**Kick-off: robot vacuum with mop**

Our client, a household brand that sells only online, wants a low-cost robot that sweeps, vacuums and wipes hard floors in one pass. Its buyers live in flats and mostly own no robot yet. Plan for 100,000 a year. The shop price is €150, so the packed unit may cost us €45.

What it must do:

- Pass under furniture 90 mm off the floor, and turn round between chair legs 380 mm apart. Bristles may bend. It weighs at most 2.8 kg empty.
- Drive at 0.3 m/s in ordered lanes, not at random. No map is needed.
- Run 2 hours at its quiet setting. At full power the fan gives 3,000 Pa.
- Sweep at least 30 mm beyond its own body into corners, and wipe a strip at least 160 mm wide.
- Carry 0.1 kg of grit and dust and 0.2 kg of water. No water may run out while it is parked.
- Keep driving when one wheel meets a 10 mm dip. Stop at stairs.
- Notice furniture at a push of 3 N or less, and survive a 100 N kick on its front.
- Charge on the client's existing dock: 19 V, with two sprung contacts 187 mm apart, 55 mm behind the robot's front edge, that work 19 to 22 mm above the floor.

It travels by parcel. In its carton it must survive a drop of 80 cm, and the battery must hold a UN 38.3 certificate.

Returns eat the margin in this trade. The usual causes are hair in the drives, worn brushes, clogged filters and wet floors. The owner must be able to clean or change brushes, filter and cloth with a cross-head screwdriver at most.

Processes and suppliers are open.

**Design reasoning**

**Sharing 78 mm of height**

1. **Loads.** I budget 2.45 kg empty, or 24 N. Water and dust make it 2.75 kg, 27 N. By estimate each drive wheel carries 9.4 N of the empty weight and the caster the rest.

2. **A round body, 300 mm across.** It turns on the spot about the middle of its axle, 20 mm behind the centre, so its front sweeps 2 × 170 = 340 mm. A square front of the same width puts its corners 227 mm from that point, so it sweeps 453 mm and jams between legs 380 mm apart.

3. **A gyroscope and wheel encoders keep the lanes.** A laser turret some 20 mm tall would make 98 mm, over the 90 mm limit, and it strains the price. The gyroscope isn't in the model yet.

4. **Order from front to back:** caster, main board over the battery, suction mouth, dust bin, blower over the water tank. The rear is the tightest stack. The tank's sole is at 3 mm and its top at 31, the blower fills 34.8 to 53.3, the deck ends at 74 and the lid at 78. A taller tank would lift all of these, so the tank grows backward instead and stands out 14.5 mm behind the body. As the robot turns, the tank's corners pass 150 mm from the middle of the axle, inside the front's 170. A combined dust and water drawer would save a part, but it brings water next to the paper filter. So the bin lifts out of the top and the tank clips on from below.

**Picking up without winding hair**

5. **An open suction mouth, no roller.** A driven roller cleans carpet better, but it needs another gearmotor and winds up hair. Price and returns both decide against it. The slot is 136 mm wide and narrows to a throat of 84 × 8 mm. An estimated 7 L/s passes there at 10 to 11 m/s. A soft scraper ends 0.4 mm above the floor.

6. **Two side brushes.** One brush would leave the floor outside the mouth unswept on the other side. The hubs stand 192 mm apart and the bristles reach 70 mm, 38 mm beyond the body. A stock 500-size motor and two gear stages (5.6 × 5.4 = 30.2:1) give 160 rpm. The rated 0.03 N·m is 0.4 N at the tips. The controller watches the current and stops a tangled brush.

7. **Bin, filter, blower.** The bin's walls lean 2°, and raised lands at its ports squeeze 4 mm foam to 3 mm only as it settles. A bought 22 W blower rated at 3,000 Pa floats on three rubber grommets.

**Keeping the tyres down ahead of a wet cloth**

8. **Sprung wheels.** With fixed axles, a 3 mm rug edge under the caster, 123 mm ahead of the axle, lowers the rear edge of the tank's sole, 127 mm behind it, by 3 mm. That is the sole's whole clearance, and the wheels would lose their load to the cloth. So each gearbox is itself a swinging arm, 53.6 mm from pivot to axle, with 16 mm of wheel drop. The spring pulls 8.5 mm × 2.4 N/mm = 20 N. At the wheel that is 20.4 × 20.5 / 53.1 = 7.9 N, and the arm's weight adds about 0.5 N. This stays below 9.4 N, so the body rests on its stops until the cloth bears 2 × 1 × 123 / 216 = 1.1 N; the cloth's stiffness must be measured.

9. **Drive.** Cruising takes about 1.3 N per wheel, 0.04 N·m at 32 mm radius. A stock 370-size motor through 52.8:1 is rated for 0.16 N·m and peaks at 0.45. At a friction of 0.6 the tyre slips at 0.18 N·m, before the motor stalls. The peak puts 0.45 / 0.0152 = 30 N on the last pinion's teeth. The tyre's middle plane falls within the inboard one of two sintered bushes, so the axle hardly bends.

**Water only when it moves**

10. **A diaphragm pump, not a wick.** A wick goes on draining when the robot is parked. The pump has check valves and feeds a cross rail with four outlets, 1.2 mm inside and 1.6 mm at the ends. The sole backs the whole cloth and squeezes it from 4 to 3 mm. Two pegs take the mop's drag off the tank's hooks.

**Touch, edges and charge**

11. **Bumper.** It slides 4 mm on two slotted tongues and is returned by two steel leaves. Vanes cut optical beams after 0.9 mm. Unlike snap switches, these add no force.

12. **Four cliff sensors** look down at the front and sides.

13. **Energy.** A bought pack of four cells holds 14.4 V × 2 Ah = 28.8 Wh. The quiet setting takes an estimated 13 W. Buying a tested pack also brings the transport certificate. A 2 mm foam pad, squeezed to 1.4 mm, keeps the 190 g pack from hammering in a dropped parcel.

14. **Leads** plug into one main board through keyed sockets, and the long runs lie in moulded forks. The wheel leads have slack at the arms' pivots.

**Making 100,000 a year within €45**

- Housings, ducts, gearboxes and tank: injection moulded. ABS for chassis, ducts, gearboxes and tank; PC-ABS for outer skin, mouth and wheel covers; PC for lid, window and bin. Sides lean at least 0.6° in most places.
- The snap barbs of mouth and bin lid are shaped through windows, which spares mould slides.
- Gears: precision moulded, acetal running against nylon. Caster swivel and brush hubs: moulded acetal. Caster roller: moulded nylon.
- Tyres: TPE moulded over their hubs. Scraper: extruded TPE.
- Axles, caster stem and roller pin: cold-headed steel, zinc plated.
- Bumper leaves and charging plates: stamped. Bin handle: bent wire. Suspension springs: coiled.
- Gaskets, felt, flap and cloth: die cut. Fill plug and port seals: compression moulded.
- Bought: motors, blower, pump, pack, sensors, switches, lid latch, bushes, gear pins and screws.

**Assembly and service**

1. Fit charging plates, caster, bumper ring, leaves and sensors to the chassis.
2. Build the brush and wheel gearboxes on the bench and drop them in. Screw on the wheel covers, then hook each spring to its anchor through the cover's window.
3. Fit ducts, blower, pump and boards, and plug in the leads.
4. Add the bumper. Plug in the upper shell and close it with eight screws from below.
5. Fit battery, hatch, mouth and brushes from below, then bin, lid, tank and cloth.

The owner changes a brush with one screw, pulls out the caster, peels off the cloth and lifts out the bin to reach the filter.

**Check against the brief**

- Height 90 mm: met, 78. Legs 380 mm apart: met, it sweeps 340 as it turns.
- Mass 2.8 kg: 2.45 budgeted, to be weighed.
- Ordered lanes: to be tested.
- 0.3 m/s: met, 90 rpm on 64 mm tyres.
- 2 hours: to be tested. A new pack gives 28.8 / 13 = 2.2 h by estimate, and a tenth of wear uses up that margin, so the pack needs 2.5 Ah cells of the same size. Full suction takes 2.5 A, or 36 W, and lasts 48 minutes at best.
- 3,000 Pa: met by the blower's rating. The rear vents have only 420 mm², so 7 L/s leaves at 17 m/s, faster than through the throat. That costs suction and noise, so the vents must grow.
- Corner reach 30 mm: met, 38. Straight to the side the bristles reach only 16 mm past the body. Wiped width 160 mm: met, 182.
- Grit 0.1 kg: met. The 109 × 42 × 16 mm below the filter holds 0.11 kg of sand. Fluff fills the bin much sooner.
- Water 0.2 kg: met. 12,100 mm² × 14.2 mm + 7,600 mm² × 7.6 mm is 0.23 L. The fittings inside take about 0.01 L, and so does the 1 mm of air that stays above the filler's lower rim, which leaves 0.21 L. A tank that ended flush with its wings would have 9,400 mm² in place of the 12,100 and carry about 0.17 L, 0.03 L too little.
- No water when parked: to be tested. A full tank stands 24 mm above the outlets and pushes the way the check valves open, so they must stay shut at 0.24 kPa, or the line needs a shut-off valve.
- 10 mm dip: 16 mm of travel is there, but the spring's push falls to about 4 N, so grip is to be tested. Hard traction can also lower an arm, so the controller stops only for a wheel that has dropped and runs light.
- Stairs: to be tested. The front sensors look 20 mm ahead of the caster, which is 67 ms at full speed. Braking at full grip takes 11 mm of that, so sensing must take under 30 ms.
- 3 N touch: the leaves give about 1.4 N at full travel; friction is to be tested. They have no preload at the forward stop, so only 0.3 N returns the bumper from the trip point; they must be bent further.
- 100 N kick: to be tested. One stop post alone sees 100 / (9.4 × 1.7) = 6 MPa; the bumper's four small screws are the doubt: their pull-out under a high hit must be worked out.
- Dock: contact positions met, 187 mm apart, 55 mm behind the front and 20.6 mm up, or 19.4 mm at the rivet heads in their middle.
- 80 cm drop: to be tested. The tank is the rearmost part and takes the first knock from behind. Some short inside corners at the wheel wells stay sharp where ribs crowd and need radii. The carton isn't designed yet and must keep the tank off its wall.
- UN 38.3: to be confirmed with the pack's supplier.
- Hair: to be tested. The brush shafts' felt rings clear the shaft by about 0.04 mm and do not grip it, so their 7.5 mm holes must shrink to 7 mm.
- Screwdriver-only service: met, one cross-head screw per brush.
- €45: not costed. The open mouth, gyroscope, stock motors and slide-free barbs serve it.

design.py (build123d, millimetres) builds the pieces and their assembly, and ends with product, the parts list, where each made piece names the folder of its shop programs. Its other words: bodies: what moves as one, the first standing still; joins: how the copies of a body hold; joints: a tree, each at 0 in the pose drawn; after: joints that move first; holds_by: the pair that keeps a setting, or hand, or load; stops: copies that meet at the end of a range; couples: gears, screws, belts and cables; followers: pushed along until they touch; rolls: how it runs on the floor; springs: their two ends; cables: drawn only; order: each copy with the way it comes from, and how far; show: about six seconds of the product at work; comes_out: pulls right out; along: threaded on before the wire is fixed; bends: pressed aside as the other moves; in_place: wound, tied or threaded where it sits; limbs: a latch, tab or flap that bends as part of its piece; yearly: how many are made in a year; spec: the ratings, loads, sizes and flows of such a product; turn: leaves its place by turning; drives: what moves each axis; tools: tool points with their payload. Part 1 of 4:

FILE: design.py
"""Robot vacuum and mop. It drives toward -y; +x is its left side; bearings run from straight ahead toward +x."""

from math import acos, asin, atan, cos, degrees, hypot, pi, radians, sin, tan

from build123d import *


# ---- moulding and screws
WALL, SKIN, FLOOR, DRAFT, RIB_DRAFT = 2, 2.5, 3, 1, 0.6
SHUT_DRAFT, CORNER_R, ROOT_R, GATE_ROOM = 4, 0.8, 0.5, 0.8  # edges along which a mould shuts; inside corners of walls, and of ribs; room for a gate's scar
LARGE, SMALL, TINY, MOTOR_THREAD = 2.9, 2.2, 1.9, 2.5  # thread-forming screws; M2.5 in the motors
BOSS = {LARGE: 6, SMALL: 4.6}
PILOT = {LARGE: 2.3, SMALL: 1.75, TINY: 1.5}
CLEAR = {LARGE: 3.2, SMALL: 2.5, MOTOR_THREAD: 2.8}
HEAD = {LARGE: (5.5, 2.4), SMALL: (4.2, 1.8), TINY: (3.6, 1.6), MOTOR_THREAD: (5, 2.1)}
SINK_D, SINK_BOSS, SINK_FLOOR = 6.2, 9.4, 2.4  # counterbore for a large screw, the boss round it, and its floor

# ---- skin
BODY_R, HEIGHT = 150, 78
BELLY_R, BELLY_Z, RING_R, RING_Z, EDGE_R = 120, 10, 128, 21, 146
WAIST_Z, SHOULDER_R, SHOULDER_Z = 26, 148.6, 73
RIM_IN, RIM_OUT, RIM_Z = 142.2, 144.2, 77
DECK_R, DECK_Z, GROOVE_Z, FRONT_R = 128.3, 74, 69.5, 139.5
SEAM_Z, SEAM, SIDE_FROM, SIDE_TO = 64, 0.2, 71.5, 96
BUMPER_TO, BUMPER_Z, BUMPER_T, BUMPER_TRAVEL = 69.8, 31.5, 3, 4
WINDOW_X, WINDOW_Z, WINDOW_CORNER, WINDOW_TAB_Z = 113.2, (32.8, 64.4), 7, 67
LID_R, LID_T, LID_SKIRT_Z = 133.5, 2.6, 72
ISLAND_W, ISLAND_L, ISLAND_Y, ISLAND_CORNER, KEY_PITCH, KEY_D = 25, 54, -73.5, 10, 26, 6
ISLAND_SCREW_PITCH, ISLAND_WALL, GUIDE_FLAT = 44, 1.6, 3.1
HINGE_Y, HINGE_Z, LID_OPEN, LID_FITTED, LID_PIVOT_D = 132, 74.5, 105, 45, 4  # the lid clips in and out half open
BLADE_X, CRADLE_X, HINGE_TOP, HEEL = (34.8, 38.2), (38.5, 42.5), 76.7, (9.1, 9.5, 12)  # from the axis: the heel's root, the slot's end, the heel's tip
LID_MAGNET_AT, LID_MAGNET_T, PUSH_Z, PUSH_SIZE, PUSH_STROKE = (0, -116), 2, 71.4, (8, 20), (-1, 8)  # the push latch under it
PANEL_LUG_R, PANEL_LUG_Z, SIDE_LUG, REAR_LUGS = 141, (60.8, 62.8), 6, (106, 152)
VENT_X, VENT_Z, VENT_H = ((-91, -73.5), (-71.5, -54)), (39.5, 45, 50.5), 4
DECK_RIBS = ((20, 106, -70.7, -69.3), (35.3, 36.7, -122, 18.5), (20, 74, -103.7, -102.3), (32.6, 34, 75.5, 123), (39, 40.4, 96, 121), (33, 84, 95.3, 96.7))
RING_TOP, BELLY_TOP, DECK_UNDER = RING_Z + FLOOR, BELLY_Z + FLOOR, DECK_Z - FLOOR

# ---- underside
CASTER_Y, CASTER_WELL_R, CASTER_ROOF, CASTER_TOP = -108, 21.5, 27.5, 39
BALL_R, BALL_Z, ROLLER_D, ROLLER_W, TRAIL, SHAFT_D = 16.5, 18, 16, 16.6, 5, 4
ROLLER_PIN_X, ROLLER_PIN_HEAD, STEM_Z, STEM_NECK, STEM_GROOVE = (-12, 11), (3, 0.6), (20.2, 49), 3.3, (44.6, 46.5)
MOUTH_X, MOUTH_Y, MOUTH_TOP, MOUTH_LOW, BAR_Y = 70, (-30, 16), 18, 7.5, -9.5
MOUTH_HOOK_Y, MOUTH_HOOK_Z, MOUTH_HOOK_ROOT, SCRAPER_Y, SCRAPER_X, SCRAPER_Z = (-21, 8), 15.6, 9.2, 19, 66, 0.4
THROAT_X, THROAT_Y, THROAT_Z = 42, (6, 14), 13.5  # 7 L/s pass it at 10 m/s
PRY_NOTCH = (-81, -74, 0, 9)
HATCH_SCREW, HATCH_T = (52, -42), 2
BATTERY, BATTERY_Y, BATTERY_ROOF, LEAD_ROOM_Y = (67, 37, 37), -53.8, 51, -64
CLIFF, CLIFF_R, CLIFF_BEARING, CLIFF_TOP = (21, 8), 133, 22, 34
SIDE_CLIFF, CLIFF_EAR, NOSE_SCREW, CLIFF_SUNK = (138.5, -8), 17.5, (0, -134.3), 0.6
CONTACT, CONTACT_TAG, CONTACT_T, CONTACT_R, CONTACT_BEARING = (12, 7), (3, 7), 0.4, 133.5, 44.5
GUIDE_R, GUIDE_BEARING = 131.5, 37
SUNK_TOP = WAIST_Z  # top of the bosses over the sunk screws of the ring
SHELL_POSTS, SHELL_POST_Z = ((71, 43), (95, 72.3), (96, 90)), 58
RECESS_X, RECESS_Y, RECESS_Z = 106, 78, 31
RECESS_TOP = RECESS_Z + FLOOR
INNER_WALL_Z = 58
FLOOR_RIBS = ((14, 70, -90.7, -89.3, 21), (37.3, 38.7, -120, -53, 21), (71, 87, -27.7, -26.3, 17.5), (71, 87, 11.3, 12.7, 17.5), (66, 87, 29.3, 30.7, 30),
              (66, 87, 52.3, 53.7, 30))
RECESS_RIB = (65.5, 105, 76.4, 77.6, 50)

# ---- wheels; an arm's own z runs outboard from its inner face, its x from the pivot to the axle
TRACK, AXLE_Y, WHEEL_D, TYRE_W = 206, 20, 64, 23
TREAD_BLOCKS, TREAD_ROWS, TREAD_DEPTH, HUB_D = 22, 4, 1.2, 52
WHEEL_STAGES = ((0.5, 12, 48), (0.6, 12, 50), (0.8, 12, 38))  # module, pinion, wheel
SHIFT, BACKLASH, LEAD_IN = 0.35, 0.12, 0.35
PIN_D, GEAR_PIN_L, PIN_SEAT, PIN_SLIP = 2, 14, 1.97, 2.05  # a pin is pressed in at one end and slips in at the other
PIVOT_Z, DROP, ARM_X, ARM_R, ARM_WALL = 39, 18, 115.3, (14.5, 18.2), 1.5
LAYER_A, LAYER_B, ARM_RIM, ARM_OUT = (1.9, 6.4), (6.8, 10), 10.4, 12
ARM_SCREWS, SLEEVE_D, STUB_D = ((-9.5, 0), (43.6, 15.9), (43.6, -15.9)), 27.6, 6
BUSH_D, BUSH_L, BUSH_Z, AXLE_Z, AXLE_HEX, AXLE_TIP_D, AXLE_STEP = 8, 4, (-13.6, -2.4), (-21, 4.2), 6, 3.4, (-14.3, -13.8)
AXLE_HUB_D = 11
SPRING_HOLE, SPRING_HOLE_D, FINGER_Y, FINGER_Z, FIN_T = (2.7, 21), 1.8, 23.5, -9, 3
WELL_X, WELL_Y, COVER_TOP, PAD_Z = (86, 132), (-50.3, 66), 66.4, 15
COVER_ROOF, TYRE_ROOM = 1.8, 3.2
COVER_SCREWS = ((121, -54.5), (136.3, 27), (81.3, 62))
ANCHOR_Y, ANCHOR_TOP, ANCHOR_NECK, WASHER_T = 51, 63.6, 4.6, 0.5
SPRING_D, SPRING_WIRE, SPRING_COILS, SPRING_STRETCH = 7.2, 1.2, 41, 8.5  # 2.4 N/mm, 20 N: a wheel presses with 8.4 N of the 9.4 that it carries, and rests on its stop
MOTOR_D, MOTOR_L, MOTOR_BOSS, MOTOR_PITCH, MOTOR_SHAFT, MOTOR_FLAT = 24.4, 30.8, 6.4, 17, 2, 1.5  # size 370 can
SHAFT_ENDS, PINION_CAP = (7, 6), 1  # the shafts of wheel and brush motor; a pinion is pressed on up to its cap
DROP_SWITCH, DROP_SWITCH_Z = (103, -15.85), 56.4
SWITCH_SIZE, SWITCH_PITCH, SWITCH_TAGS, SWITCH_HINGE, SWITCH_SWING = (12.8, 6.5, 5.8), 6.5, 5.08, (-5.4, 5.3, 2.9), 10.5

# ---- side brushes; a gearbox's own x runs from the brush to the motor, z = 0 is the top of its cover
BRUSH_AT, BRUSH_R, BRUSH_HUB_D, BRUSH_POSE = (96, -69.5), 70, 27, (16, 18)
TUFTS, TUFT_D, TUFT_FROM, TUFT_Z, TUFT_SLOPE, TUFT_SLEEVE, SLEEVE_SIZE = 3, 2.5, 15, 10.5, 18, 24, (5, 4.2, 4.2)  # a sleeve's width at root and tip, its height
DISH_Z, DRIVE_SQUARE, DRIVE_Z = 15, 5, (7.8, 13.5)
BRUSH_STAGES = ((0.5, 10, 56), (0.6, 10, 54))
BOX_Z, BOX_TURN, BOX_R, BOX_ROOF, BOX_WALL, NECK_D, NECK_Z = 27.6, 22, (18.6, 16.4, 13), 8.2, 1.5, 13.4, 19.5
BOX_LOW, BOX_HIGH, BOX_EAR, BOX_LUG = (0.3, 4.3), (4.7, 7.8), (13, 18), (52, 13.5)
BRUSH_MOTOR_D, BRUSH_MOTOR_L, BRUSH_SHAFT_D, JOURNAL_D = 32, 19.5, 7.6, 6  # size 500 can

# ---- bumper mechanism
RETAINER_SCREWS, RETAINER_SCREW_R, TONGUE_Z, TONGUE_X, FRONT_WALL_Z = (56, 66), 145.6, (24.2, 25.9), (9, 33), (30, 42)
BEAM, BEAM_Z, BEAM_GAP, BEAM_TRIP, BEAM_PEG, BEAM_SCREW = (29, -127.8), (26.3, 32), 5, 0.9, 7.8, 12.8  # the optical switches; peg and screw lie behind the beam
LEAF_BEARING, LEAF_SCREW_R, LEAF_Z, LEAF_T, LEAF_BEND_R, LEAF_ROOT = 29, 134, (27.1, 31.3), 0.3, 1.2, 4
LEAF_KINK, LEAF_ARM, LEAF_HOOK, LEAF_TIP, LEAF_HEEL = 5.2, 31, 35, 3.5, 3.2
RUNNER_X, RUNNER_Y, RUNNER_H = (134, 136.6), (-56, -36), 5

# ---- air path
BIN_X, BIN_Y, BIN_TOP, BIN_WALL, BIN_DRAFT, BIN_FLANGE, BIN_LID_TOP = 58.5, (22, 72), 64, 2.4, 2, 1.7, 72
BIN_CORNER, BIN_WELL_X, BIN_WELL_Y = 4.2, 62.7, (19.6, 74.4)
INLET_X, INLET_Z, OUTLET_X, OUTLET_Z = 26, (36, 48), 42, (40.5, 55.5)
GASKET_T, GASKET_GAP, GASKET_W, GASKET_LAND = 4, 4.45, 4, 1.45  # the gap lies between duct and bin; the land stands into it
BIN_KEY_X, BIN_KEY_Y, BIN_KEY_Z, BIN_KEY_T = 66, 61, 50, 2
BAIL_D, BAIL_Z, BAIL_L, BAIL_HALF, BAIL_BEND, BAIL_TIP = 1.6, 69, 40, 21, 4, 13
DUCT_TOP, DUCT_TOP_X, DUCT_SCREW = 54, 33, (76.5, 2)
FILTER_X, FILTER_Z, FILTER_T, FILTER_GAP, PLEATS = 53.4, (32, 62), 10.5, 1.4, 36
FAN_Y, FAN_D, FAN_Z, FAN_EYE, FAN_EAR_Z, FAN_EARS = 117, 59, (34.8, 53.3), 24, 41.5, ((31, 135.5), (-31, 135.5), (27, 93))
GROMMET, GROMMET_HOLE, GROMMET_PANEL, GROMMET_FLANGE, GROMMET_SQUEEZE = (5, 12), 8, 1.5, 1.8, 0.25
FAN_DUCT_Y, FAN_DUCT_SCREW, FAN_DUCT_LUG_Z = (79, 87, 134), (53, 83), 44
FAN_LAND_D, FAN_LAND_Z, FAN_ROOM = 32.6, 54.6, 0.8
HOOD_X, HOOD_Y, HOOD_TOP, HOOD_SCREWS, HOOD_LUG_Z = -36.3, (87, 107.5), 54.3, ((-81, 90), (-42, 113)), 38.5
HOOD_LUG_REACH, FOAM_AT, FOAM_TURN = (9, -8), (-66.2, 109.5), 24

# ---- water
TANK_R, TANK_X, TANK_Y, TANK_FROM, TANK_WALL = 153, 105, 89, 97, 2.4
TANK_REAR = 164.5  # between its wings, which end at TANK_R, the tank stands out behind the body to hold its 0.2 L
TANK_Z, TANK_STEP_Z, TANK_SEAM_Z, TANK_RIM_Z, TANK_LOW_X, TANK_LOW_R = 4, 12, 28.2, 37, 93, 147
LATCH_X, LATCH_W, LATCH_Y, SOLE_Z, CLOTH_Z = 66, 24, 82.2, 3, (-0.3, 3.7)  # the cloth is drawn free; between the tank's sole and the floor it is squeezed from 4 to 3
TAPE_SIZE, STRIP_SIZE, STRIP_Y, TAPE_T = (30, 16), (170, 6), 92.6, 0.5
RISER_D, RISER_Z, RISER_BORE, RISER_SEAL = 5.9, (17.5, 18.6, 22), 6.4, (4, 1.5)  # the sleeve's mouth, the riser's shoulder and tip; its O-ring
PLUG_TAB, PLUG_TETHER, PLUG_SCOOP = (21.5, 12), (-26, 7, 3), (22, 30, 18, 7)  # reach, width; place, button, stud; from, to, width, depth
PORT_X, PORT_Y, SOCKET_Z, SEAL_Z, SPIGOT_D, BARB_D = 42, (97.5, 109.5), 24, 28, 4, (3.1, 3.4)  # to the rail, from the dip tube
NOZZLES, RAIL_X, FILLER, FILLER_D, MAGNET_AT, TAPE_AT, PEG_AT = ((22, 1.2), (66, 1.6)), 72, (-40, 116), (12, 24), (43, 135), (45, 116), (20, 102)
PUMP_X, PUMP_Z, PUMP_LUG, PUMP_LUG_Z, HOSE_D = 57, 49, (64, 12.5), 42, (2.5, 4.5)

# ---- electrics
PCB_T, MAIN_X, MAIN_Y, MAIN_Z, MAIN_SCREWS = 1.6, 45, (-110, -33), 56, ((29, -98), (41, -39))
IR_R, IR_TO, IR_Z, IR_SCREW = (123.5, 136), 32, 50, (126.5, 29)
IR_PAIRS, IR_PAIR_R, IR_PAIR_PITCH, IR_BEACON = (-21, 0, 21), 128.4, 10, (131, 12.5)  # the proximity pairs; radius and bearing of the dock receivers
CARRIER_R, CARRIER_X, CARRIER_T, BAFFLE_T, BAFFLE_X = (127.5, 136.9, 140.4), 59.3, 1.6, 1.2, (8.8, 4.2)  # from the middle of a pair, and of a dock receiver
KEY_BOARD, POWER_AT, POWER_Z, BUZZER_AT = (34, 54), (-56, -18), 70.3, (26, -58)
IR_LEAD, KEY_LEAD = (-15, -125), (13.5, -94)  # where their leads are soldered in
FAN_LEAD, PUMP_LEAD, FORK_Y, RIM_FORK = (81.2, 65), (77.6, 62), (12, 30), (137.4, -24, 50)  # x and z of the long runs, and the forks that hold them
FAN_LEAD_D = 3  # 22 AWG for its supply
PITCH = {"ZH": 1.5, "PH": 2, "EH": 2.5, "XH": 2.5, "VH": 3.96}  # the JST series
SOCKET_SIZE = {  # depth, height, mouth to pins, what shows of the plug, end pin to side
    "ZH": (6, 3.7, 4, 1.5, 2.25), "PH": (7.6, 4.8, 6.25, 2, 1.95), "EH": (8.2, 4.2, 6.7, 2, 2.5), "XH": (11.5, 6.1, 9.2, 2, 2.45), "VH": (15.4, 8.5, 13.4, 3, 1.95)}
SOCKETS = {  # the bearing that the board's edge faces, the place along it, ways, series. Like plugs have like pins, so a swapped lead does no harm.
    "left bumper": (0, BEAM[0], 3, "PH"), "right bumper": (0, -BEAM[0], 3, "PH"), "left front cliff": (0, 19, 3, "PH"), "right front cliff": (0, -38.5, 3, "PH"),
    "charge": (0, 9.5, 2, "EH"), "infrared": (0, IR_LEAD[0], 8, "PH"),
    "keys": (90, -99, 7, "PH"), "left brush": (90, -83, 2, "PH"), "left cliff": (90, -70, 3, "PH"), "fan": (90, -58.5, 4, "XH"), "pump": (90, -47.5, 2, "ZH"),
    "left wheel": (180, 18, 6, "PH"), "right wheel": (180, -18, 6, "PH"), "left drop": (180, 5.5, 3, "PH"), "right drop": (180, -5.5, 3, "PH"), "switch": (180, -31.5, 2, "VH"),
    "right brush": (270, -83, 2, "PH"), "right cliff": (270, -70, 3, "PH"), "battery": (None, -57, 3, "VH")}
BATTERY_SOCKET_X, UPRIGHT_DEPTH = -39.5, 13.5  # it hangs from the board into the battery's bay


# ---------------------------------------------------------------- places worked out from the sizes
def around(r, bearing):
    return r * sin(radians(bearing)), -r * cos(radians(bearing))


def both(*points):
    """Each point, then its twin on the right side."""
    return [(side * x, *rest) for x, *rest in points for side in (1, -1)]


def spot(place, *point):
    return [round(v, 3) for v in (place * Pos(*point)).position]


def side_r(z):
    """Radius of the side wall, which leans in from the waist."""
    return BODY_R - (BODY_R - SHOULDER_R) * (z - WAIST_Z) / (SHOULDER_Z - WAIST_Z)


def centres(stages):
    """Where the shafts of a gear train in one line stand."""
    return [sum(m * (a + b) / 2 for m, a, b in stages[:k]) for k in range(len(stages) + 1)]


def bin_y(end, z, inset=0):
    """The bin's front (0) or rear (1) wall at a height."""
    return BIN_Y[end] + (1 - 2 * end) * (inset + (BIN_TOP - z) * tan(radians(BIN_DRAFT)))


SIDES = (1, -1)
ARM_SHAFTS = centres(WHEEL_STAGES)
ARM_L = ARM_SHAFTS[-1]
ARM_SLOPE = asin((PIVOT_Z - WHEEL_D / 2) / ARM_L)
PIVOT_Y = AXLE_Y - ARM_L * cos(ARM_SLOPE)
TYRE_Z = TRACK / 2 - ARM_X
DROPPED = ARM_SLOPE + radians(DROP) + asin((ARM_R[1] - ARM_R[0]) / ARM_SHAFTS[2])
DROP_STOP_Y = PIVOT_Y + ((PIVOT_Z - PAD_Z - FLOOR) * cos(DROPPED) - ARM_R[0]) / sin(DROPPED)
SPRING_X, SPRING_Z = ARM_X + ARM_RIM - FIN_T / 2, PIVOT_Z + SPRING_HOLE[1] * cos(ARM_SLOPE) - SPRING_HOLE[0] * sin(ARM_SLOPE)
SPRING_Y = (PIVOT_Y + SPRING_HOLE[1] * sin(ARM_SLOPE) + SPRING_HOLE[0] * cos(ARM_SLOPE) + SPRING_HOLE_D / 2, ANCHOR_Y + ANCHOR_NECK / 2)  # where its hooks bear
BOX_SHAFTS = [centres(BRUSH_STAGES)[-1] - x for x in centres(BRUSH_STAGES)]  # motor, compound gear, brush
BOX_TOP = BOX_ROOF + BOX_WALL
GUIDE = around(GUIDE_R, GUIDE_BEARING)
LEAF_FOOT_Z = LEAF_Z[1] + LEAF_BEND_R
HATCH_SEAT = BELLY_Z + HATCH_T + 2.4
SIDE_MID = (SIDE_FROM + SIDE_TO) / 2
KEYS = [(0, ISLAND_Y + s * KEY_PITCH / 2) for s in (-1, 1)]
ISLAND_SCREWS = [(0, ISLAND_Y + s * ISLAND_SCREW_PITCH / 2) for s in (-1, 1)]
PANEL_SCREWS = both(*(around(PANEL_LUG_R, b) for b in (SIDE_MID - SIDE_LUG, SIDE_MID + SIDE_LUG, *REAR_LUGS)))
BUMPER_SCREWS = both(*(around(RETAINER_SCREW_R, b) for b in RETAINER_SCREWS))
CLIFF_SCREWS = [NOSE_SCREW, *both((SIDE_CLIFF[0], SIDE_CLIFF[1] + CLIFF_EAR))]
SUNK_SCREWS = [*both(GUIDE, *COVER_SCREWS), *CLIFF_SCREWS]
PORTS = [(PORT_X, y) for y in PORT_Y]
PUMP_Y = sum(PORT_Y) / 2
PUMP_SCREWS = [(PUMP_LUG[0], PUMP_Y + s * PUMP_LUG[1]) for s in SIDES]
BIN_MID = sum(BIN_Y) / 2
BIN_GATE = (14, BIN_MID)  # beside the chassis's own sprue
BEAM_SCREWS = both((BEAM[0], BEAM[1] + BEAM_SCREW))
SWITCH_SCREW = (DROP_SWITCH[0] - SWITCH_PITCH / 2, DROP_SWITCH[1])
GROMMET_Z = (FAN_EAR_Z - GROMMET_PANEL - GROMMET_FLANGE + GROMMET_SQUEEZE, FAN_EAR_Z + GROMMET_FLANGE - GROMMET_SQUEEZE)
BATTERY_PINS = [(BATTERY_SOCKET_X, SOCKETS["battery"][1] + k * PITCH["VH"]) for k in (-1, 0, 1)]


def arm_at(side, x=0, z=0, y=0):
    """A place in the arm of that side."""
    return Plane((side * ARM_X, PIVOT_Y, PIVOT_Z), x_dir=(0, cos(ARM_SLOPE), -sin(ARM_SLOPE)), z_dir=(side, 0, 0)).location * Pos(x, y, z)


def box_at(side, x=0, z=0, y=0):
    """A place in the brush gearbox of that side."""
    return Pos(side * BRUSH_AT[0], BRUSH_AT[1], BOX_Z) * Rot(0, 0, -90 - side * (90 - BOX_TURN)) * Pos(x, y, z)


def brush_at(side, turn=90):
    """A brush and its gear; the right brush sits a quarter turn on."""
    return box_at(side, 0, -BOX_Z) * Rot(0, 0, BRUSH_POSE[side < 0] * 360 / BRUSH_STAGES[1][2] + turn * (side < 0))


def rim_at(r, bearing, z=0):
    """A place on a circle round the body, with -y pointing outward."""
    return Rot(0, 0, bearing) * Pos(0, -r, z)


def switch_at(side):
    """A drop switch lies on its side, its lever facing forward and its tip outward."""
    return Pos(side * DROP_SWITCH[0], DROP_SWITCH[1], DROP_SWITCH_Z) * (Pos(0, 0, SWITCH_SIZE[2]) * Rot(180, 0, 0) if side > 0 else Rot(0, 0, 180))


def socket_at(name):
    """The middle of a socket's mouth on the main board's edge or under it, with -y pointing outward."""
    edge, along = SOCKETS[name][:2]
    if edge is None:
        return Pos(BATTERY_SOCKET_X - SOCKET_SIZE["VH"][1] / 2, along, MAIN_Z - UPRIGHT_DEPTH) * Plane.YZ.location
    return Pos(*{0: (along, MAIN_Y[0]), 90: (MAIN_X, along), 180: (along, MAIN_Y[1]), 270: (-MAIN_X, along)}[edge], MAIN_Z + PCB_T) * Rot(0, 0, edge)


def hinge_at(turn=0):
    """The lid's axis: x rearward and y up, turned with the lid; z runs along +x."""
    return Pos(0, HINGE_Y, HINGE_Z) * Plane.YZ.location * Rot(0, 0, -turn)


def sockets_of(ways, series):
    return [name for name, socket in SOCKETS.items() if socket[2:] == (ways, series)]


BOX_SCREWS = [tuple(box_at(s, BOX_LUG[0], 0, t * BOX_LUG[1]).position)[:2] for s in SIDES for t in SIDES]
CLIFF_PLACES = [*(rim_at(CLIFF_R, s * CLIFF_BEARING) for s in SIDES), *(Pos(*p) * Rot(0, 0, 90) for p in both(SIDE_CLIFF))]
CONTACT_PLACES = [rim_at(CONTACT_R, s * CONTACT_BEARING) * Rot(0, 0, 90 - 90 * s) for s in SIDES]
TUFT_PLACES = [Rot(0, 0, k * 360 / TUFTS) * Pos(TUFT_FROM, 0, TUFT_Z) * Rot(0, TUFT_SLOPE, 0) for k in range(TUFTS)]
SIDEWAYS, LENGTHWAYS = Plane.YZ.location, Plane.XZ.location  # a shape's z along +x, and along -y
CUT, KEEP = Mode.SUBTRACT, Mode.INTERSECT


# ---------------------------------------------------------------- sketches and features that the pieces share
def outline(*corners):
    """A sketch through corners (x, y), or (x, y, radius) where they are rounded."""
    face = Face(Wire.make_polygon([c[:2] for c in corners]))
    for x, y, r in (c for c in corners if len(c) > 2 and c[2]):
        face = face.fillet_2d(r, [face.vertices().sort_by_distance((x, y, 0))[0]])
    return face


def oblong(x0, x1, y0, y1, r=0):
    return outline((x0, y0, r), (x1, y0, r), (x1, y1, r), (x0, y1, r))


def mirrored(*corners):
    """An outline that is symmetric about x = 0, from its left half."""
    return outline(*corners, *((-x, *rest) for x, *rest in corners[::-1]))


def hexagon(flats):
    return outline(*(around(flats / 2 / cos(pi / 6), 30 + 60 * k) for k in range(6)))


def lobes(*circles):
    """The outline round circles (x, radius) on the x axis."""
    turns = [acos((r - s) / (b - a)) for (a, r), (b, s) in zip(circles, circles[1:])]
    spot = lambda k, t, way: (circles[k][0] + circles[k][1] * cos(t), way * circles[k][1] * sin(t))
    edges = [Edge.make_three_point_arc(spot(k, turns[k], 1), spot(k, t, 1), spot(k, turns[k], -1)) for k, t in ((0, pi), (-1, 0))]
    for way in SIDES:
        edges += [Edge.make_line(spot(k, t, way), spot(k + 1, t, way)) for k, t in enumerate(turns)]
        edges += [Edge.make_three_point_arc(*(spot(k + 1, t, way) for t in (a, (a + b) / 2, b))) for k, (a, b) in enumerate(zip(turns, turns[1:]))]
    return Face(Wire(edges))


def segment(r, x, y):
    """The part of a disc that lies behind y and within x to each side."""
    end = (r * r - x * x) ** 0.5
    corners = [(x, end), (x, y), (-x, y), (-x, end)]
    return Face(Wire([*(Edge.make_line(a, b) for a, b in zip(corners, corners[1:])), Edge.make_three_point_arc(corners[-1], (0, r), corners[0])]))


def teeth(module, count, driver):
    """Involute teeth, 20 degrees. A driver is shifted out and has a tooth on +x; a follower is shifted in and has a gap there."""
    shift, press = SHIFT if driver else -SHIFT, radians(20)
    pitch = module * count / 2
    base, root, tip = pitch * cos(press), pitch - (1.25 - shift) * module, pitch + (0.95 + shift) * module
    roll = lambda r: tan(acos(min(base / r, 1))) - acos(min(base / r, 1))
    half = lambda r: (pi / 2 + 2 * shift * tan(press) - BACKLASH / 2 / module) / count + roll(pitch) - roll(r)
    start, edges = max(base, root), []
    for k in range(count):
        mid = (2 * k + (not driver)) * pi / count
        spot = lambda r, way, mid=mid: (r * cos(mid + way * half(r)), r * sin(mid + way * half(r)))
        edges += [Edge.make_three_point_arc(*(spot(r, way) for r in (start, (2 * start + tip) / 3, tip))) for way in SIDES]
        edges += [Edge.make_line(spot(root, way), spot(start, way)) for way in SIDES if start > root]
        edges += [Edge.make_line(spot(tip, -1), spot(tip, 1)), Edge.make_line(spot(root, 1), spot(root, -1, mid + 2 * pi / count))]
    return Face(Wire(edges))


def prism(sketch, z0, z1, taper=0):
    """A sketch extruded from z0, where it has its size, to z1; its sides lean in by the taper."""
    solid = Solid.extrude(sketch.moved(Location((0, 0, z0))), (0, 0, z1 - z0))
    if not taper:
        return solid
    sides = [f for f in solid.faces() if abs(f.normal_at().Z) < 0.01]
    return solid.draft(sides, Plane((0, 0, z0), z_dir=(0, 0, z1 - z0)), taper)


def block(x0, x1, y0, y1, z0, z1, r=0, taper=0):
    return prism(oblong(*sorted((x0, x1)), *sorted((y0, y1)), r), z0, z1, taper)


def turned(*profile):
    """A profile of (radius, z) revolved about z; its seam lies at the rear."""
    return Solid.revolve(Plane.YZ * outline(*profile), 360, Axis.Z)


def disc(d, z0, z1, bore=0):
    return turned((bore / 2, z0), (d / 2, z0), (d / 2, z1), (bore / 2, z1))


def post(d, root, tip, taper=RIB_DRAFT):
    """A drafted boss or core pin, d across at its tip."""
    return turned((0, root), (d / 2 + abs(tip - root) * tan(radians(taper)), root), (d / 2, tip), (0, tip))


def pilot(screw, mouth, end):
    """The cored hole of a thread-forming screw, with its lead-in."""
    r, way = PILOT[screw] / 2, 1 if end > mouth else -1
    return turned((0, mouth), (r + 0.3, mouth), (r, mouth + 0.4 * way), (r - abs(end - mouth) * tan(radians(RIB_DRAFT)), end), (0, end))


def bore(d, mouth, end):
    """A plain hole with a lead-in at its mouth."""
    way = 1 if end > mouth else -1
    return turned((0, mouth), (d / 2 + LEAD_IN, mouth), (d / 2, mouth + LEAD_IN * way), (d / 2, end), (0, end))


def dimple(d, face, floor):
    """A shallow dish that clears the scar of a neighbour's gate"""
    return turned((0, face + 0.5), (d / 2 + 2 * (face + 0.5 - floor), face + 0.5), (d / 2, floor), (0, floor))


def wedge(start, end, z0, z1, taper=0):
    """All that lies between two bearings, outside the middle of the body."""
    steps = [start + (end - start) * k / 4 for k in range(5)]
    return prism(outline(*(around(2 * BODY_R, b) for b in steps), *(around(BODY_R / 2, b) for b in steps[::-1])), z0, z1, taper)


def sector(start, end, *profile, taper=0):
    """A revolved profile between two bearings; its ends lean in upward, or downward for a negative taper."""
    low, high = min(p[1] for p in profile) - 0.5, max(p[1] for p in profile) + 0.5
    return (turned(*profile) & wedge(start, end, *((low, high) if taper >= 0 else (high, low)), abs(taper))).solid()


def band(z0, z1, outer, inner):
    """Profile of a strip that follows the side wall, between two depths under its face."""
    return (side_r(z0) - inner, z0), (side_r(z0) - outer, z0), (side_r(z1) - outer, z1), (side_r(z1) - inner, z1)


def inside_corners(part, where=lambda point: True, longer=2, of_room=False):
    """The edges at which two faces over 1 wide meet in a sharp inside corner of a piece, or of the room that is cut from it. where picks them by their middles."""
    sides, found = {}, []
    for face in part.faces():
        if 2 * face.area > sum(edge.length for edge in face.edges()):
            for edge in face.edges():
                sides.setdefault(edge, []).append(face)
    for edge, faces in sides.items():
        if len(faces) == 2 and edge.length > longer and where(edge @ 0.5):
            near, far = (face.normal_at(edge @ 0.5) for face in faces)
            if near.cross(edge % 0.5).dot(-far if of_room else far) > 0.6:
                found.append(edge)
    return found


def at(places, *shapes):
    """A pattern: the shapes at each point or place."""
    return [shape.moved(p if isinstance(p, Location) else Location(tuple(p))) for p in places for shape in shapes]


def twins(*shapes):
    """The shapes, and their mirror images on the right side."""
    return [*shapes, *(shape.mirror(Plane.YZ) for shape in shapes)]


def peg(seat, tip):
    """It clocks a switch that one screw holds."""
    way = 1 if tip > seat else -1
    return turned((0, seat - way), (0.93, seat - way), (0.93, tip - 0.3 * way), (0.7, tip), (0, tip))


def barb(root, tip):
    """A hose nipple."""
    (stem, crest), way = BARB_D, 1 if tip > root else -1
    return turned((0, root), (stem / 2 + 0.05, root), (stem / 2, tip - 2.6 * way), (crest / 2, tip - 2.2 * way), (HOSE_D[0] / 2, tip), (0, tip))


def flatted(under, z0, z1):
    """A motor's shaft with its flat, or the bore that is so much under it."""
    return disc(MOTOR_SHAFT - under, z0, z1) - block(MOTOR_FLAT - (MOTOR_SHAFT + under) / 2, MOTOR_SHAFT, -MOTOR_SHAFT, MOTOR_SHAFT, z0, z1)


def pinion_bore(mouth, floor):
    way, r = 1 if floor > mouth else -1, MOTOR_SHAFT / 2
    return [flatted(0.06, mouth, floor), turned((0, mouth), (r + LEAD_IN, mouth), (r / 3, mouth + way), (0, mouth + way))]


def shaft_end(tip):
    r = MOTOR_SHAFT / 2
    return flatted(0, 1.6, tip) & turned((0, 0), (r + 1, 0), (r + 1, tip - 1.2), (r - 0.2, tip), (0, tip))


# ---------------------------------------------------------------- chassis
def hatch_outline(gap=0):
    return mirrored((41 + gap / 2, -76 - gap, 16), (66 + gap, -43 - gap / 2, 4), (66 + gap, -33.1 + gap))


def battery_room(grow, top):
    half, y0, y1 = BATTERY[0] / 2 + 0.3 + grow, BATTERY_Y - BATTERY[1] / 2 - 0.3 - grow, BATTERY_Y + BATTERY[1] / 2 + 0.3 + grow
    return prism(mirrored((half, y0), (half, LEAD_ROOM_Y - grow), (MAIN_X + grow, LEAD_ROOM_Y - grow), (MAIN_X + grow, y1)), top, 0, -DRAFT)


def well_outline(inset=0):
    (x0, x1), (y0, y1) = WELL_X, WELL_Y
    return outline((x0 + inset, y0 + inset, 4 - inset), (x1 - inset, y0 + inset, 4 - inset), (x1 - inset, y1 - 11 - inset / 2, 4 - inset),
                   (x1 - 10 - inset / 2, y1 - inset, 4 - inset), (x0 + inset, y1 - inset, 4 - inset))


def open_floor(point):
    """Whether a point lies in the body, clear of the wheels' wells and of the brushes' dishes."""
    x, y, z = abs(point.X), point.Y, point.Z
    in_well = WELL_X[0] + 0.5 < x < WELL_X[1] - 0.5 and WELL_Y[0] - 0.5 < y < WELL_Y[1] - 0.5
    in_dish = z < RING_Z and hypot(x - BRUSH_AT[0], y - BRUSH_AT[1]) < BRUSH_HUB_D
    return hypot(x, y) < EDGE_R and not in_well and not in_dish


def saddles(beyond=1):
    """The two seats that an arm pivots in."""
    place = Pos(0, PIVOT_Y, PIVOT_Z) * SIDEWAYS
    return [place * disc(SLEEVE_D + 0.35, WELL_X[0] - beyond, WELL_X[0] + 3), place * disc(STUB_D + 0.25, WELL_X[1] - 3, WELL_X[1] + beyond)]


def tank_recess(grow=0, top=RECESS_Z):
    sides = block(-RECESS_X - grow, RECESS_X + grow, 0, 2 * BODY_R, top, 0, taper=-SHUT_DRAFT)
    return sides & block(-BODY_R, BODY_R, RECESS_Y - grow, 2 * BODY_R, top, 0, taper=-RIB_DRAFT)


def underside(depth):
    """All that lies above the underside (depth 0), or above the inner face of the floor (depth 1)."""
    up, out = FLOOR * depth, WALL * depth
    with BuildPart() as form:
        add(turned((0, BELLY_Z + up), (BELLY_R - out / 2, BELLY_Z + up), (RING_R - out / 2, RING_Z + up), (260, RING_Z + up), (260, 100 + up), (0, 100 + up)))
        add(at(both(BRUSH_AT), turned((0, 0), (28 + 1.8 * BELLY_Z, 0), (19, DISH_Z + up), (0, DISH_Z + up))), mode=CUT)  # dishes for the brushes
        add(at(both(BRUSH_AT), turned((0, DISH_Z + up), (16.5 - out, DISH_Z + up), (20.5 - out, 27 + up), (0, 27 + up))))
        add(twins(prism(outline((90, -44), (122 - out, -47 + out), (131 - out, -38, 6), (131 - out, 42, 6), (117 - out, 66.5 - out, 6), (90, 66.5 - out)),
                        PAD_Z + up, 30, -15)))  # pads round the wheels
        add(Pos(0, CASTER_Y) * post(2 * (CASTER_WELL_R - 0.5 + out), 0, CASTER_ROOF + up, 1.5), mode=CUT)
        add(prism(hatch_outline(0.3 + out), BELLY_Z + HATCH_T + up, 0), mode=CUT)
        add(battery_room(out * FLOOR / WALL, BATTERY_ROOF + up), mode=CUT)
        add(tank_recess(out, RECESS_Z + up), mode=CUT)
    return form.part


def chassis_bores():
    """Counterbores and cored posts that open to the underside: place, diameter, top."""
    return [(SUNK_SCREWS, SINK_D, SUNK_TOP - SINK_FLOOR + 0.1), (both(*SHELL_POSTS), SINK_D, SHELL_POST_Z - SINK_FLOOR), (both(MAIN_SCREWS[0]), 4.6, MAIN_Z - 11),
            (both((SPRING_X, ANCHOR_Y)), 4.6, ANCHOR_TOP - 10.5), (both(BOX_SCREWS[0]), 5.4, BOX_Z - 9), (both(HATCH_SCREW), SINK_BOSS + 0.4, HATCH_SEAT),
            (both(MAGNET_AT), 6.1, RECESS_Z + 3.05)]


def cable_forks(root):
    """Slotted blades that the leads are pushed into"""
    slot = lambda x, z, d: block(x - d / 2 - 0.05, x + d / 2 + 0.05, -FRONT_R, FRONT_R, z - d / 2 - 0.1, HEIGHT, taper=-RIB_DRAFT)
    slots, (x, y, z) = [slot(*FAN_LEAD, FAN_LEAD_D), slot(PUMP_LEAD[0], PUMP_LEAD[1] - 1.4, 1.1)], RIM_FORK
    inner = [block(PUMP_LEAD[0] - 2, FAN_LEAD[0] + 3, v - 0.7, v + 0.7, FAN_LEAD[1] + 2, root, taper=-RIB_DRAFT) - slots for v in FORK_Y]
    inner += [block(FAN_LEAD[0], WELL_X[0] + 1, v - 0.95, v + 0.95, PIVOT_Z - 0.5, root, taper=-RIB_DRAFT) for v in FORK_Y]
    return inner + twins(block(x - 3, x + 7, y - 0.7, y + 0.7, z + 3, RING_Z + 1, taper=-RIB_DRAFT) - slot(x, z, 2.2))


def finger_width():
    return block(-1.55, 1.55, -SHAFT_D, SHAFT_D, CASTER_TOP - 1, STEM_GROOVE[1], taper=SHUT_DRAFT)


def caster_fingers():
    """Two sprung fingers on the caster's boss. Their barbs lie in the stem's groove, and let the caster be pulled out"""
    r, tip, (z0, z1) = SHAFT_D / 2 + 0.08, STEM_NECK / 2 + 0.08, STEM_GROOVE
    ring = turned((r, CASTER_TOP - 1), (r + 1.3, CASTER_TOP - 1), (r + 1.1, z1), (r, z1), (tip, z1 - 0.4), (tip, z0 + 0.75), (r, z0))
    return ring & finger_width()


def leaf_land():
    """A flat on the front wall. A bumper leaf's root lies on it up to its knee, so that the leaf can't turn about its screw"""
    face = -LEAF_OFFSET - (LEAF_Z[0] - RING_Z) * tan(radians(RIB_DRAFT))
    return rim_at(LEAF_SCREW_R, LEAF_BEARING) * block(LEAF_KNEE.X - 0.5, LEAF_ROOT / 2, face, face + WALL / 2, RING_Z, FRONT_WALL_Z[0], taper=RIB_DRAFT)

def make_chassis():
    low, (m0, m1) = BELLY_Z + 1, MOUTH_Y
    with BuildPart() as room:  # the space over the floor, less all that stands in it
        add(underside(1))
        wall = sector(SIDE_FROM - 2, 362 - SIDE_FROM, (143.5, 15), (160, 15), (160, INNER_WALL_Z), (144.85, INNER_WALL_Z), (144.5, 26), (143.5, 23), taper=-RIB_DRAFT)  # inside the panels
        add(wall - [block(*x, 100, 170, RECESS_TOP - 0.5, 70, taper=-DRAFT) for x in ((-40, 40), (-101, -48))], mode=CUT)  # open at the blower and its outlet
        front = sector(-SIDE_FROM, SIDE_FROM, (FRONT_R - 2.2, 20), (FRONT_R + 1, 20), (FRONT_R + 1, FRONT_WALL_Z[1]), (FRONT_R - 1.95, FRONT_WALL_Z[1]), taper=RIB_DRAFT)
        gaps = [block(*x, -150, -100, RING_TOP - 1, 60, taper=-DRAFT) for x in ((GUIDE[0] - 8.5, GUIDE[0] + 8.5), (TONGUE_X[0] - 1.2, TONGUE_X[1] + 1.2))]
        add(front - twins(*gaps, *(block(*x, -150, 0, FRONT_WALL_Z[0], 60, taper=-DRAFT) for x in ((-1, GUIDE[0]), (116, 150)))), mode=CUT)  # low at the sensors, leaves and wheels
        add(twins(*(block(*rib, low, taper=-RIB_DRAFT) for rib in FLOOR_RIBS)), mode=CUT)
        well = prism(well_outline(), PIVOT_Z, low, -RIB_DRAFT) - prism(well_outline(WALL), PIVOT_Z, low - 1, RIB_DRAFT) - saddles()
        add(twins(well), mode=CUT)
        add(block(-MOUTH_X - WALL, MOUTH_X + WALL, m0 - WALL, m1 + WALL, MOUTH_TOP, low, taper=-DRAFT), mode=CUT)  # collar round the mouth
        foot = [block(-BIN_X + gap, BIN_X - gap, BIN_Y[0] + gap, BIN_Y[1] - gap, z, BELLY_TOP + 3, r) for gap, z, r in ((0.1, low, 3.5), (1.45, low - 1, 2))]
        add(foot[0] - foot[1], mode=CUT)  # kerb round the bin's foot
        fillet(inside_corners(room.part, open_floor, of_room=True), ROOT_R)
        add([block(-MOUTH_X - 1, MOUTH_X + 1, y - 5, y + 5, MOUTH_HOOK_Z, 20) for y in MOUTH_HOOK_Y])  # ledges for the mouth frame's barbs
        add(cable_forks(low) + twins(block(*RECESS_RIB, low, taper=-RIB_DRAFT)), mode=CUT)
        add(at(both(BRUSH_AT), post(NECK_D + 3.6, DISH_Z + 1, 22.5)), mode=CUT)
        slope = outline((ANCHOR_Y + 3, low), (ANCHOR_Y + 10.5, low), (ANCHOR_Y + 10.5, PIVOT_Z - 0.5), (ANCHOR_Y + 8, PIVOT_Z - 0.5), (ANCHOR_Y + 3, ANCHOR_TOP - 8))
        web = block(SPRING_X - 0.7, SPRING_X + 0.7, 0, BODY_R, ANCHOR_TOP - 8, low, taper=-RIB_DRAFT)
        add(twins(SIDEWAYS * prism(slope, 0, BODY_R) & web), mode=CUT)  # gussets behind the springs' anchors
        neck = turned((0, 50), (ANCHOR_NECK / 2, 50), (ANCHOR_NECK / 2, ANCHOR_TOP - 1), (ANCHOR_NECK / 2 - 0.4, ANCHOR_TOP), (0, ANCHOR_TOP))
        seat = Rot(0, 0, 90) * prism(lobes((BEAM_PEG, 1.8), (BEAM_SCREW, BOSS[SMALL] / 2)), BEAM_Z[0], low, -RIB_DRAFT)
        add(at(both(BEAM), seat, Pos(0, BEAM_PEG) * peg(BEAM_Z[0], BEAM_Z[0] + 2)), mode=CUT)
        add(at([Pos(*p) * Rot(0, 0, turn) for p in FAN_EARS for turn in (0, 90)], block(-5, 5, -0.8, 0.8, GROMMET_Z[0], RECESS_Z + 1, taper=-RIB_DRAFT)), mode=CUT)  # under the grommets
        add(at(SUNK_SCREWS, post(SINK_BOSS, RING_Z + 1, SUNK_TOP + 0.1)) + at(both(*COVER_SCREWS[::2]), post(SINK_BOSS, low, RING_Z + 2)), mode=CUT)
        add([*at(both(*SHELL_POSTS), post(SINK_BOSS, low, SHELL_POST_Z)), *at(both(MAIN_SCREWS[0]), post(7.4, low, MAIN_Z)),
             *at(both(MAIN_SCREWS[1]), post(BOSS[LARGE], BATTERY_ROOF + 1, MAIN_Z)),
             *at(both((SPRING_X, ANCHOR_Y)), post(7.4, low, SPRING_Z - SPRING_D / 2 - 0.3), neck), Pos(0, CASTER_Y) * post(8, CASTER_ROOF + 1, CASTER_TOP),
             *at(BOX_SCREWS[::3], post(8, low, BOX_Z)), *at(BOX_SCREWS[1:3], post(BOSS[LARGE], low, BOX_Z)),
             *at(both(HATCH_SCREW), post(SINK_BOSS + 3.4, low, HATCH_SEAT + WALL), post(BOSS[LARGE], low, HATCH_SEAT + 10)),
             *twins(block(MAIN_X + 1, HATCH_SCREW[0] - 1.5, HATCH_SCREW[1] - 1.6, HATCH_SCREW[1] + 1.6, HATCH_SEAT + 9, low, taper=-RIB_DRAFT)),
             *at(both(DUCT_SCREW), post(BOSS[SMALL], low, MOUTH_TOP)), *at(both(around(LEAF_SCREW_R, LEAF_BEARING)), post(BOSS[SMALL], RING_Z + 1, LEAF_FOOT_Z)),
             *at(both(around(*IR_SCREW)), post(BOSS[SMALL], low, IR_Z - PCB_T)), *at(both(MAGNET_AT), post(9, RECESS_Z + 1, RECESS_Z + 4.6)), *at(PORTS, barb(RECESS_Z + 1, RECESS_TOP + 6.5)),
             *(b for places, top in rear_bosses() for b in at(places, post(BOSS[SMALL], RECESS_Z + 1, top)))], mode=CUT)
        fillet([edge for edge in inside_corners(room.part, lambda p: p.Z < RECESS_TOP + 1 and abs(p.Z - RING_TOP) > 1, 12, of_room=True) if edge.is_closed], ROOT_R)  # the posts' feet
        add(at(both(BRUSH_AT), post(NECK_D + 0.3, 24, DISH_Z + FLOOR)))  # seats for felt and neck
        add(Pos(BIN_GATE) * dimple(6, BELLY_TOP, BELLY_TOP - GATE_ROOM))
    with BuildPart() as chassis:
        add(turned((0, 0), (EDGE_R - 0.8 * RING_Z, 0), (BODY_R, WAIST_Z), (147.1, WAIST_Z), (145.7, 85), (0, 85)))
        add(underside(0), mode=KEEP)
        fillet(inside_corners(chassis.part, lambda p: p.Z > DISH_Z + 1 and hypot(p.X, p.Y) < EDGE_R), CORNER_R)
        add(room.part, mode=CUT)
        add(sector(-SIDE_FROM, SIDE_FROM, (FRONT_R + 0.1, 15), (170, 15), (170, 65), (FRONT_R - 0.45, 65), taper=-RIB_DRAFT), mode=CUT)  # the bumper's room
        add(twins(sector(SIDE_FROM - 1, SIDE_FROM + 6, (FRONT_R, RING_TOP), (146.3, RING_TOP), (146.4, WAIST_Z), (160, WAIST_Z), (160, 65), (FRONT_R, 65),
                         taper=-RIB_DRAFT)), mode=CUT)  # and its runners'
        add(at(both(BRUSH_AT), turned((14.6, DISH_Z + 0.5), (14.9, DISH_Z - 0.9, 0.55), (16.2, DISH_Z - 0.9, 0.55), (16.4, DISH_Z + 0.5))))  # beads round the brushes
        add(Pos(0, CASTER_Y) * caster_fingers())
        add(twins(leaf_land()))
        x, y = SIDE_CLIFF
        add([*twins(prism(outline((x - 5.2, y - 21, 2), (x + 2.5, y - 21, 2), (x + 5.3, y, 20), (x + 4.9, y + 22.5, 2), (x - 5.2, y + 22.5, 2)), RING_Z - 1, RING_Z + CLIFF_SUNK),
                    Pos(x - 1, y - 16.5) * disc(4.5, RING_Z, RING_Z + 1.8)), block(*PRY_NOTCH, BELLY_Z - 1, BELLY_Z + 1.4, 2)], mode=CUT)  # sunk fields round the side sensors
        add([*at(PORTS, turned((0, RECESS_Z + 1), (SPIGOT_D / 2 + 0.05, RECESS_Z + 1), (SPIGOT_D / 2 - 0.02, SOCKET_Z + 1.6), (1.6, SOCKET_Z + 1), (0, SOCKET_Z + 1))),
             Pos(0, CASTER_Y) * disc(8, CASTER_ROOF - 0.5, CASTER_ROOF + 1), *at(both(MAIN_SCREWS[1]), post(BOSS[LARGE], BATTERY_ROOF + 1, MAIN_Z - 10.5))])
        add(at(both(PEG_AT), turned((0, RECESS_Z + 1), (1.54, RECESS_Z + 1), (1.5, RECESS_Z - 2.2), (1, RECESS_Z - 3),
                                    (0, RECESS_Z - 3))))  # they take the mop's drag off the tank's hooks
        x0, x1 = WELL_X[0] + WALL + 0.4, WELL_X[1] - WALL - 0.35
        add([*twins(prism(outline((x0, DROP_STOP_Y, 3), (x1, DROP_STOP_Y, 1), (x1, 40, 3), (117.5, 45, 3), (117.5, 63.5, 3), (x0, 63.5, 3)), 0, 30)),  # its front edge stops the arm's drop
             block(-MOUTH_X, MOUTH_X, m0, m1, BELLY_Z + CORNER_R, BELLY_Z - 1, taper=-35),  # lead-in for the mouth frame
             block(-MOUTH_X, MOUTH_X, m0, m1, MOUTH_TOP + 1, 0, taper=-RIB_DRAFT), Pos(BATTERY_PINS[1]) * block(-5, 5, -6.5, 6.5, BATTERY_ROOF - 1, MAIN_Z),
             *at(CLIFF_PLACES, block(-CLIFF[0] / 2, CLIFF[0] / 2, -CLIFF[1] / 2, CLIFF[1] / 2, 19, RING_TOP + 0.5, 2)),
             *at(CONTACT_PLACES, disc(2.1, 20, 25), block(CONTACT[0] / 2 - 1, CONTACT[0] / 2 + 0.6, -1.9, 1.9, 20, 25)),
             *at(both(BRUSH_AT), disc(BRUSH_SHAFT_D + 1, 0, NECK_Z)), Pos(0, CASTER_Y) * bore(SHAFT_D + 0.16, CASTER_ROOF - 0.5, CASTER_TOP),
             *at(both((LATCH_X, 0)), block(-5.6, 5.6, LATCH_Y - 0.2, LATCH_Y + 2.8, RECESS_Z - 1, RECESS_TOP + 1)), *at(PORTS, disc(1.3, 20, 45))], mode=CUT)
        add(Pos(0, hatch_outline().bounding_box().max.Y) * block(-4, 4, -1, GATE_ROOM, BELLY_Z + HATCH_T, 0, taper=-DRAFT), mode=CUT)  # room for the scar of the hatch's gate
        fillet(inside_corners(chassis.part, lambda p: p.Z > RING_TOP + 1 and (abs(p.X) > RECESS_X or p.Y > RECESS_Y - 1), 20), ROOT_R)  # outer walls, gussets and forks
        fillet(inside_corners(chassis.part, lambda p: abs(p.Z - BELLY_TOP) < 0.1 and abs(p.X) > MOUTH_X and p.Y < m1, 8), ROOT_R)  # the floor at the wells
        fillet(inside_corners(chassis.part, lambda p: p.Z > BATTERY_ROOF - 1 and abs(p.X) < MOUTH_X and p.Y < 0, 12), ROOT_R)  # the bosses in the pack's roof
        for face_y in (WELL_Y[0], WELL_Y[0] + WALL):  # the wells' front walls take the knock of a dropping arm
            fillet(inside_corners(chassis.part, lambda p: abs(p.X) > WELL_X[0] and abs(p.Y - face_y) < 0.5 and p.Z < RING_TOP + 1, 10), ROOT_R)
        add([b for places, d, top in chassis_bores() for b in at(places, post(d, 0, top))], mode=CUT)
        add([*at(SUNK_SCREWS, disc(CLEAR[LARGE], 20, 30)), *at(both(*SHELL_POSTS), disc(CLEAR[LARGE], 50, 60)), *at(both(*MAIN_SCREWS), pilot(LARGE, MAIN_Z, MAIN_Z - 11.5)),
             *at(both((SPRING_X, ANCHOR_Y)), pilot(SMALL, ANCHOR_TOP, ANCHOR_TOP - 11)), *at(BOX_SCREWS[::3], pilot(LARGE, BOX_Z, BOX_Z - 9.5)),
             *at(BOX_SCREWS[1:3], pilot(LARGE, BOX_Z, BELLY_TOP + 1)),
             *at(both(HATCH_SCREW), pilot(LARGE, HATCH_SEAT, HATCH_SEAT + 8.5)), *at(both(DUCT_SCREW), pilot(SMALL, MOUTH_TOP, BELLY_TOP - 0.5)),
             *at(both(around(LEAF_SCREW_R, LEAF_BEARING)), pilot(SMALL, LEAF_FOOT_Z, RING_TOP)), *at(BEAM_SCREWS, pilot(SMALL, BEAM_Z[0], BELLY_TOP + 1)),
             *at(both(around(*IR_SCREW)), pilot(SMALL, IR_Z - PCB_T, IR_Z - 10)),
             *(h for places, top in rear_bosses() for h in at(places, pilot(SMALL, top, RECESS_TOP - 1)))], mode=CUT)
    return chassis.part


def rear_bosses():
    """Bosses on the floor over the tank: places, top"""
    return (FAN_EARS, GROMMET_Z[1]), (both(FAN_DUCT_SCREW), FAN_DUCT_LUG_Z), (HOOD_SCREWS, HOOD_LUG_Z), (PUMP_SCREWS, PUMP_LUG_Z)


def make_battery_hatch():
    top = BELLY_Z + HATCH_T
    with BuildPart() as hatch:
        add(prism(hatch_outline(), BELLY_Z, top))
        add(at(both(HATCH_SCREW), post(SINK_BOSS, BELLY_Z + 1, HATCH_SEAT)))
        add([block(-32, 32, y - 0.6, y + 0.6, top - 1, top + 0.6) for y in (BATTERY_Y - 9, BATTERY_Y + 9)])  # the pack lies on these ribs
        add(at(both(HATCH_SCREW), post(SINK_D, 9, HATCH_SEAT - WALL), disc(CLEAR[LARGE], 9, 20)), mode=CUT)
    return hatch.part


def make_battery_pad():
    with BuildPart() as pad:
        add(block(-30, 30, -15, 15, 0, 2, 2))
    return pad.part


def make_charging_plate():
    t, end, (wide, high) = CONTACT_T, CONTACT[0] / 2, CONTACT_TAG
    with BuildPart() as plate:
        add(block(-end, end - 2 * t, -CONTACT[1] / 2, CONTACT[1] / 2, 0, t, 1.2))
        add(LENGTHWAYS * prism(outline((end - 3, 0), (end + t, 0, 2 * t), (end + t, high), (end, high), (end, t, t), (end - 3, t)), -wide / 2, wide / 2))  # solder tag
        add(disc(2.1, -1, 1), mode=CUT)
    return plate.part


# ---------------------------------------------------------------- upper shell, panels and lid
def bin_well(grow, top, bottom):
    shrink = (DECK_Z - top) * tan(radians(BIN_DRAFT)) - grow
    return block(-BIN_WELL_X + shrink, BIN_WELL_X - shrink, BIN_WELL_Y[0] + shrink, BIN_WELL_Y[1] - shrink, top, bottom, 5 - shrink, BIN_DRAFT)


def well_notches():
    """Where the two gaskets reach the bin."""
    return [block(-x - GASKET_W - 2, x + GASKET_W + 2, y - 6, y + 6, z[1] + GASKET_W + 1, 0, taper=-SHUT_DRAFT)
            for x, y, z in ((INLET_X, BIN_WELL_Y[0], INLET_Z), (OUTLET_X, BIN_WELL_Y[1], OUTLET_Z))]


def key_ways(grow, top):
    """Only one way round do the bin's keys find them."""
    half = BIN_KEY_T / 2 + 0.7 + grow
    return twins(block(BIN_X + 2, BIN_KEY_X + 0.7 + grow, BIN_KEY_Y - half, BIN_KEY_Y + half, BIN_KEY_Z - 1 - grow, top, taper=-DRAFT))


def cradle_width():
    return block(CRADLE_X[0] - 0.15, CRADLE_X[1] + 0.45, 0, BODY_R, 66, HEIGHT, taper=SHUT_DRAFT)


def under_barb(reach, z0, z1):
    """The room between a cradle's seat and its jaw, so far in front of the lid's axis."""
    side = outline((-reach, -9), (-1, -9), (-1, -1.8), (-1.4, 1.45), (-reach, 1.45))
    return hinge_at() * prism(side, 0, BODY_R) & cradle_width() & block(0, BODY_R, 0, BODY_R, z0, z1)


def hinge_rooms():
    """Open from below: the room for a blade's heel under the deck and under the rim, and the window under a cradle's barb."""
    x0, x1 = BLADE_X[0] - 0.45, CRADLE_X[0] + 0.1
    return twins(block(x0, x1, HINGE_Y - HEEL[2] - 1, HINGE_Y, DECK_UNDER, 66, taper=-SHUT_DRAFT), block(x0, x1, HINGE_Y, HINGE_Y + 7.8, HINGE_Z - 1.3, 66, taper=-SHUT_DRAFT),
                 under_barb(LID_PIVOT_D / 2 + 0.1, 66, HINGE_Z + 0.1))


def hinge_cradle():
    """A solid seat, and a sprung jaw in front of it whose barb keeps the lid's pivot in."""
    r, foot, top = LID_PIVOT_D / 2 + 0.1, GROOVE_Z - 1 - HINGE_Z, HINGE_TOP - HINGE_Z
    seat = prism(outline((-1, foot), (r + 2.2, foot), (r + 2.1, 1.5), (r + 0.5, 1.5), (r, 0.8), (r, 0), (-1, 0)), 0, BODY_R) - disc(2 * r, 0, BODY_R)
    jaw = outline((-r - 1.35, foot), (-r, foot), (-r, 0.45), (0.5 - r, 1.35), (0.5 - r, 1.55), (0.05 - r, top), (-r - 1.2, top))
    return [half & cradle_width() for half in at([hinge_at()], seat, prism(jaw, 0, BODY_R))]


def push_pocket(grow, top):
    return Pos(LID_MAGNET_AT) * disc(PUSH_SIZE[0] + 3 + 2 * grow, PUSH_Z - grow, top)


def power_pocket(grow, top):
    return Pos(*POWER_AT) * block(-9.5 - grow, 9.5 + grow, -7.5 - grow, 7.5 + grow, POWER_Z - grow, top, 1.5 + grow, -DRAFT)


def rim_notches():
    return twins(rim_at(BODY_R - 5, SIDE_TO) * block(-1.4, 1.4, -8, 4, SHOULDER_Z - 0.4, HEIGHT + 1, taper=-DRAFT))
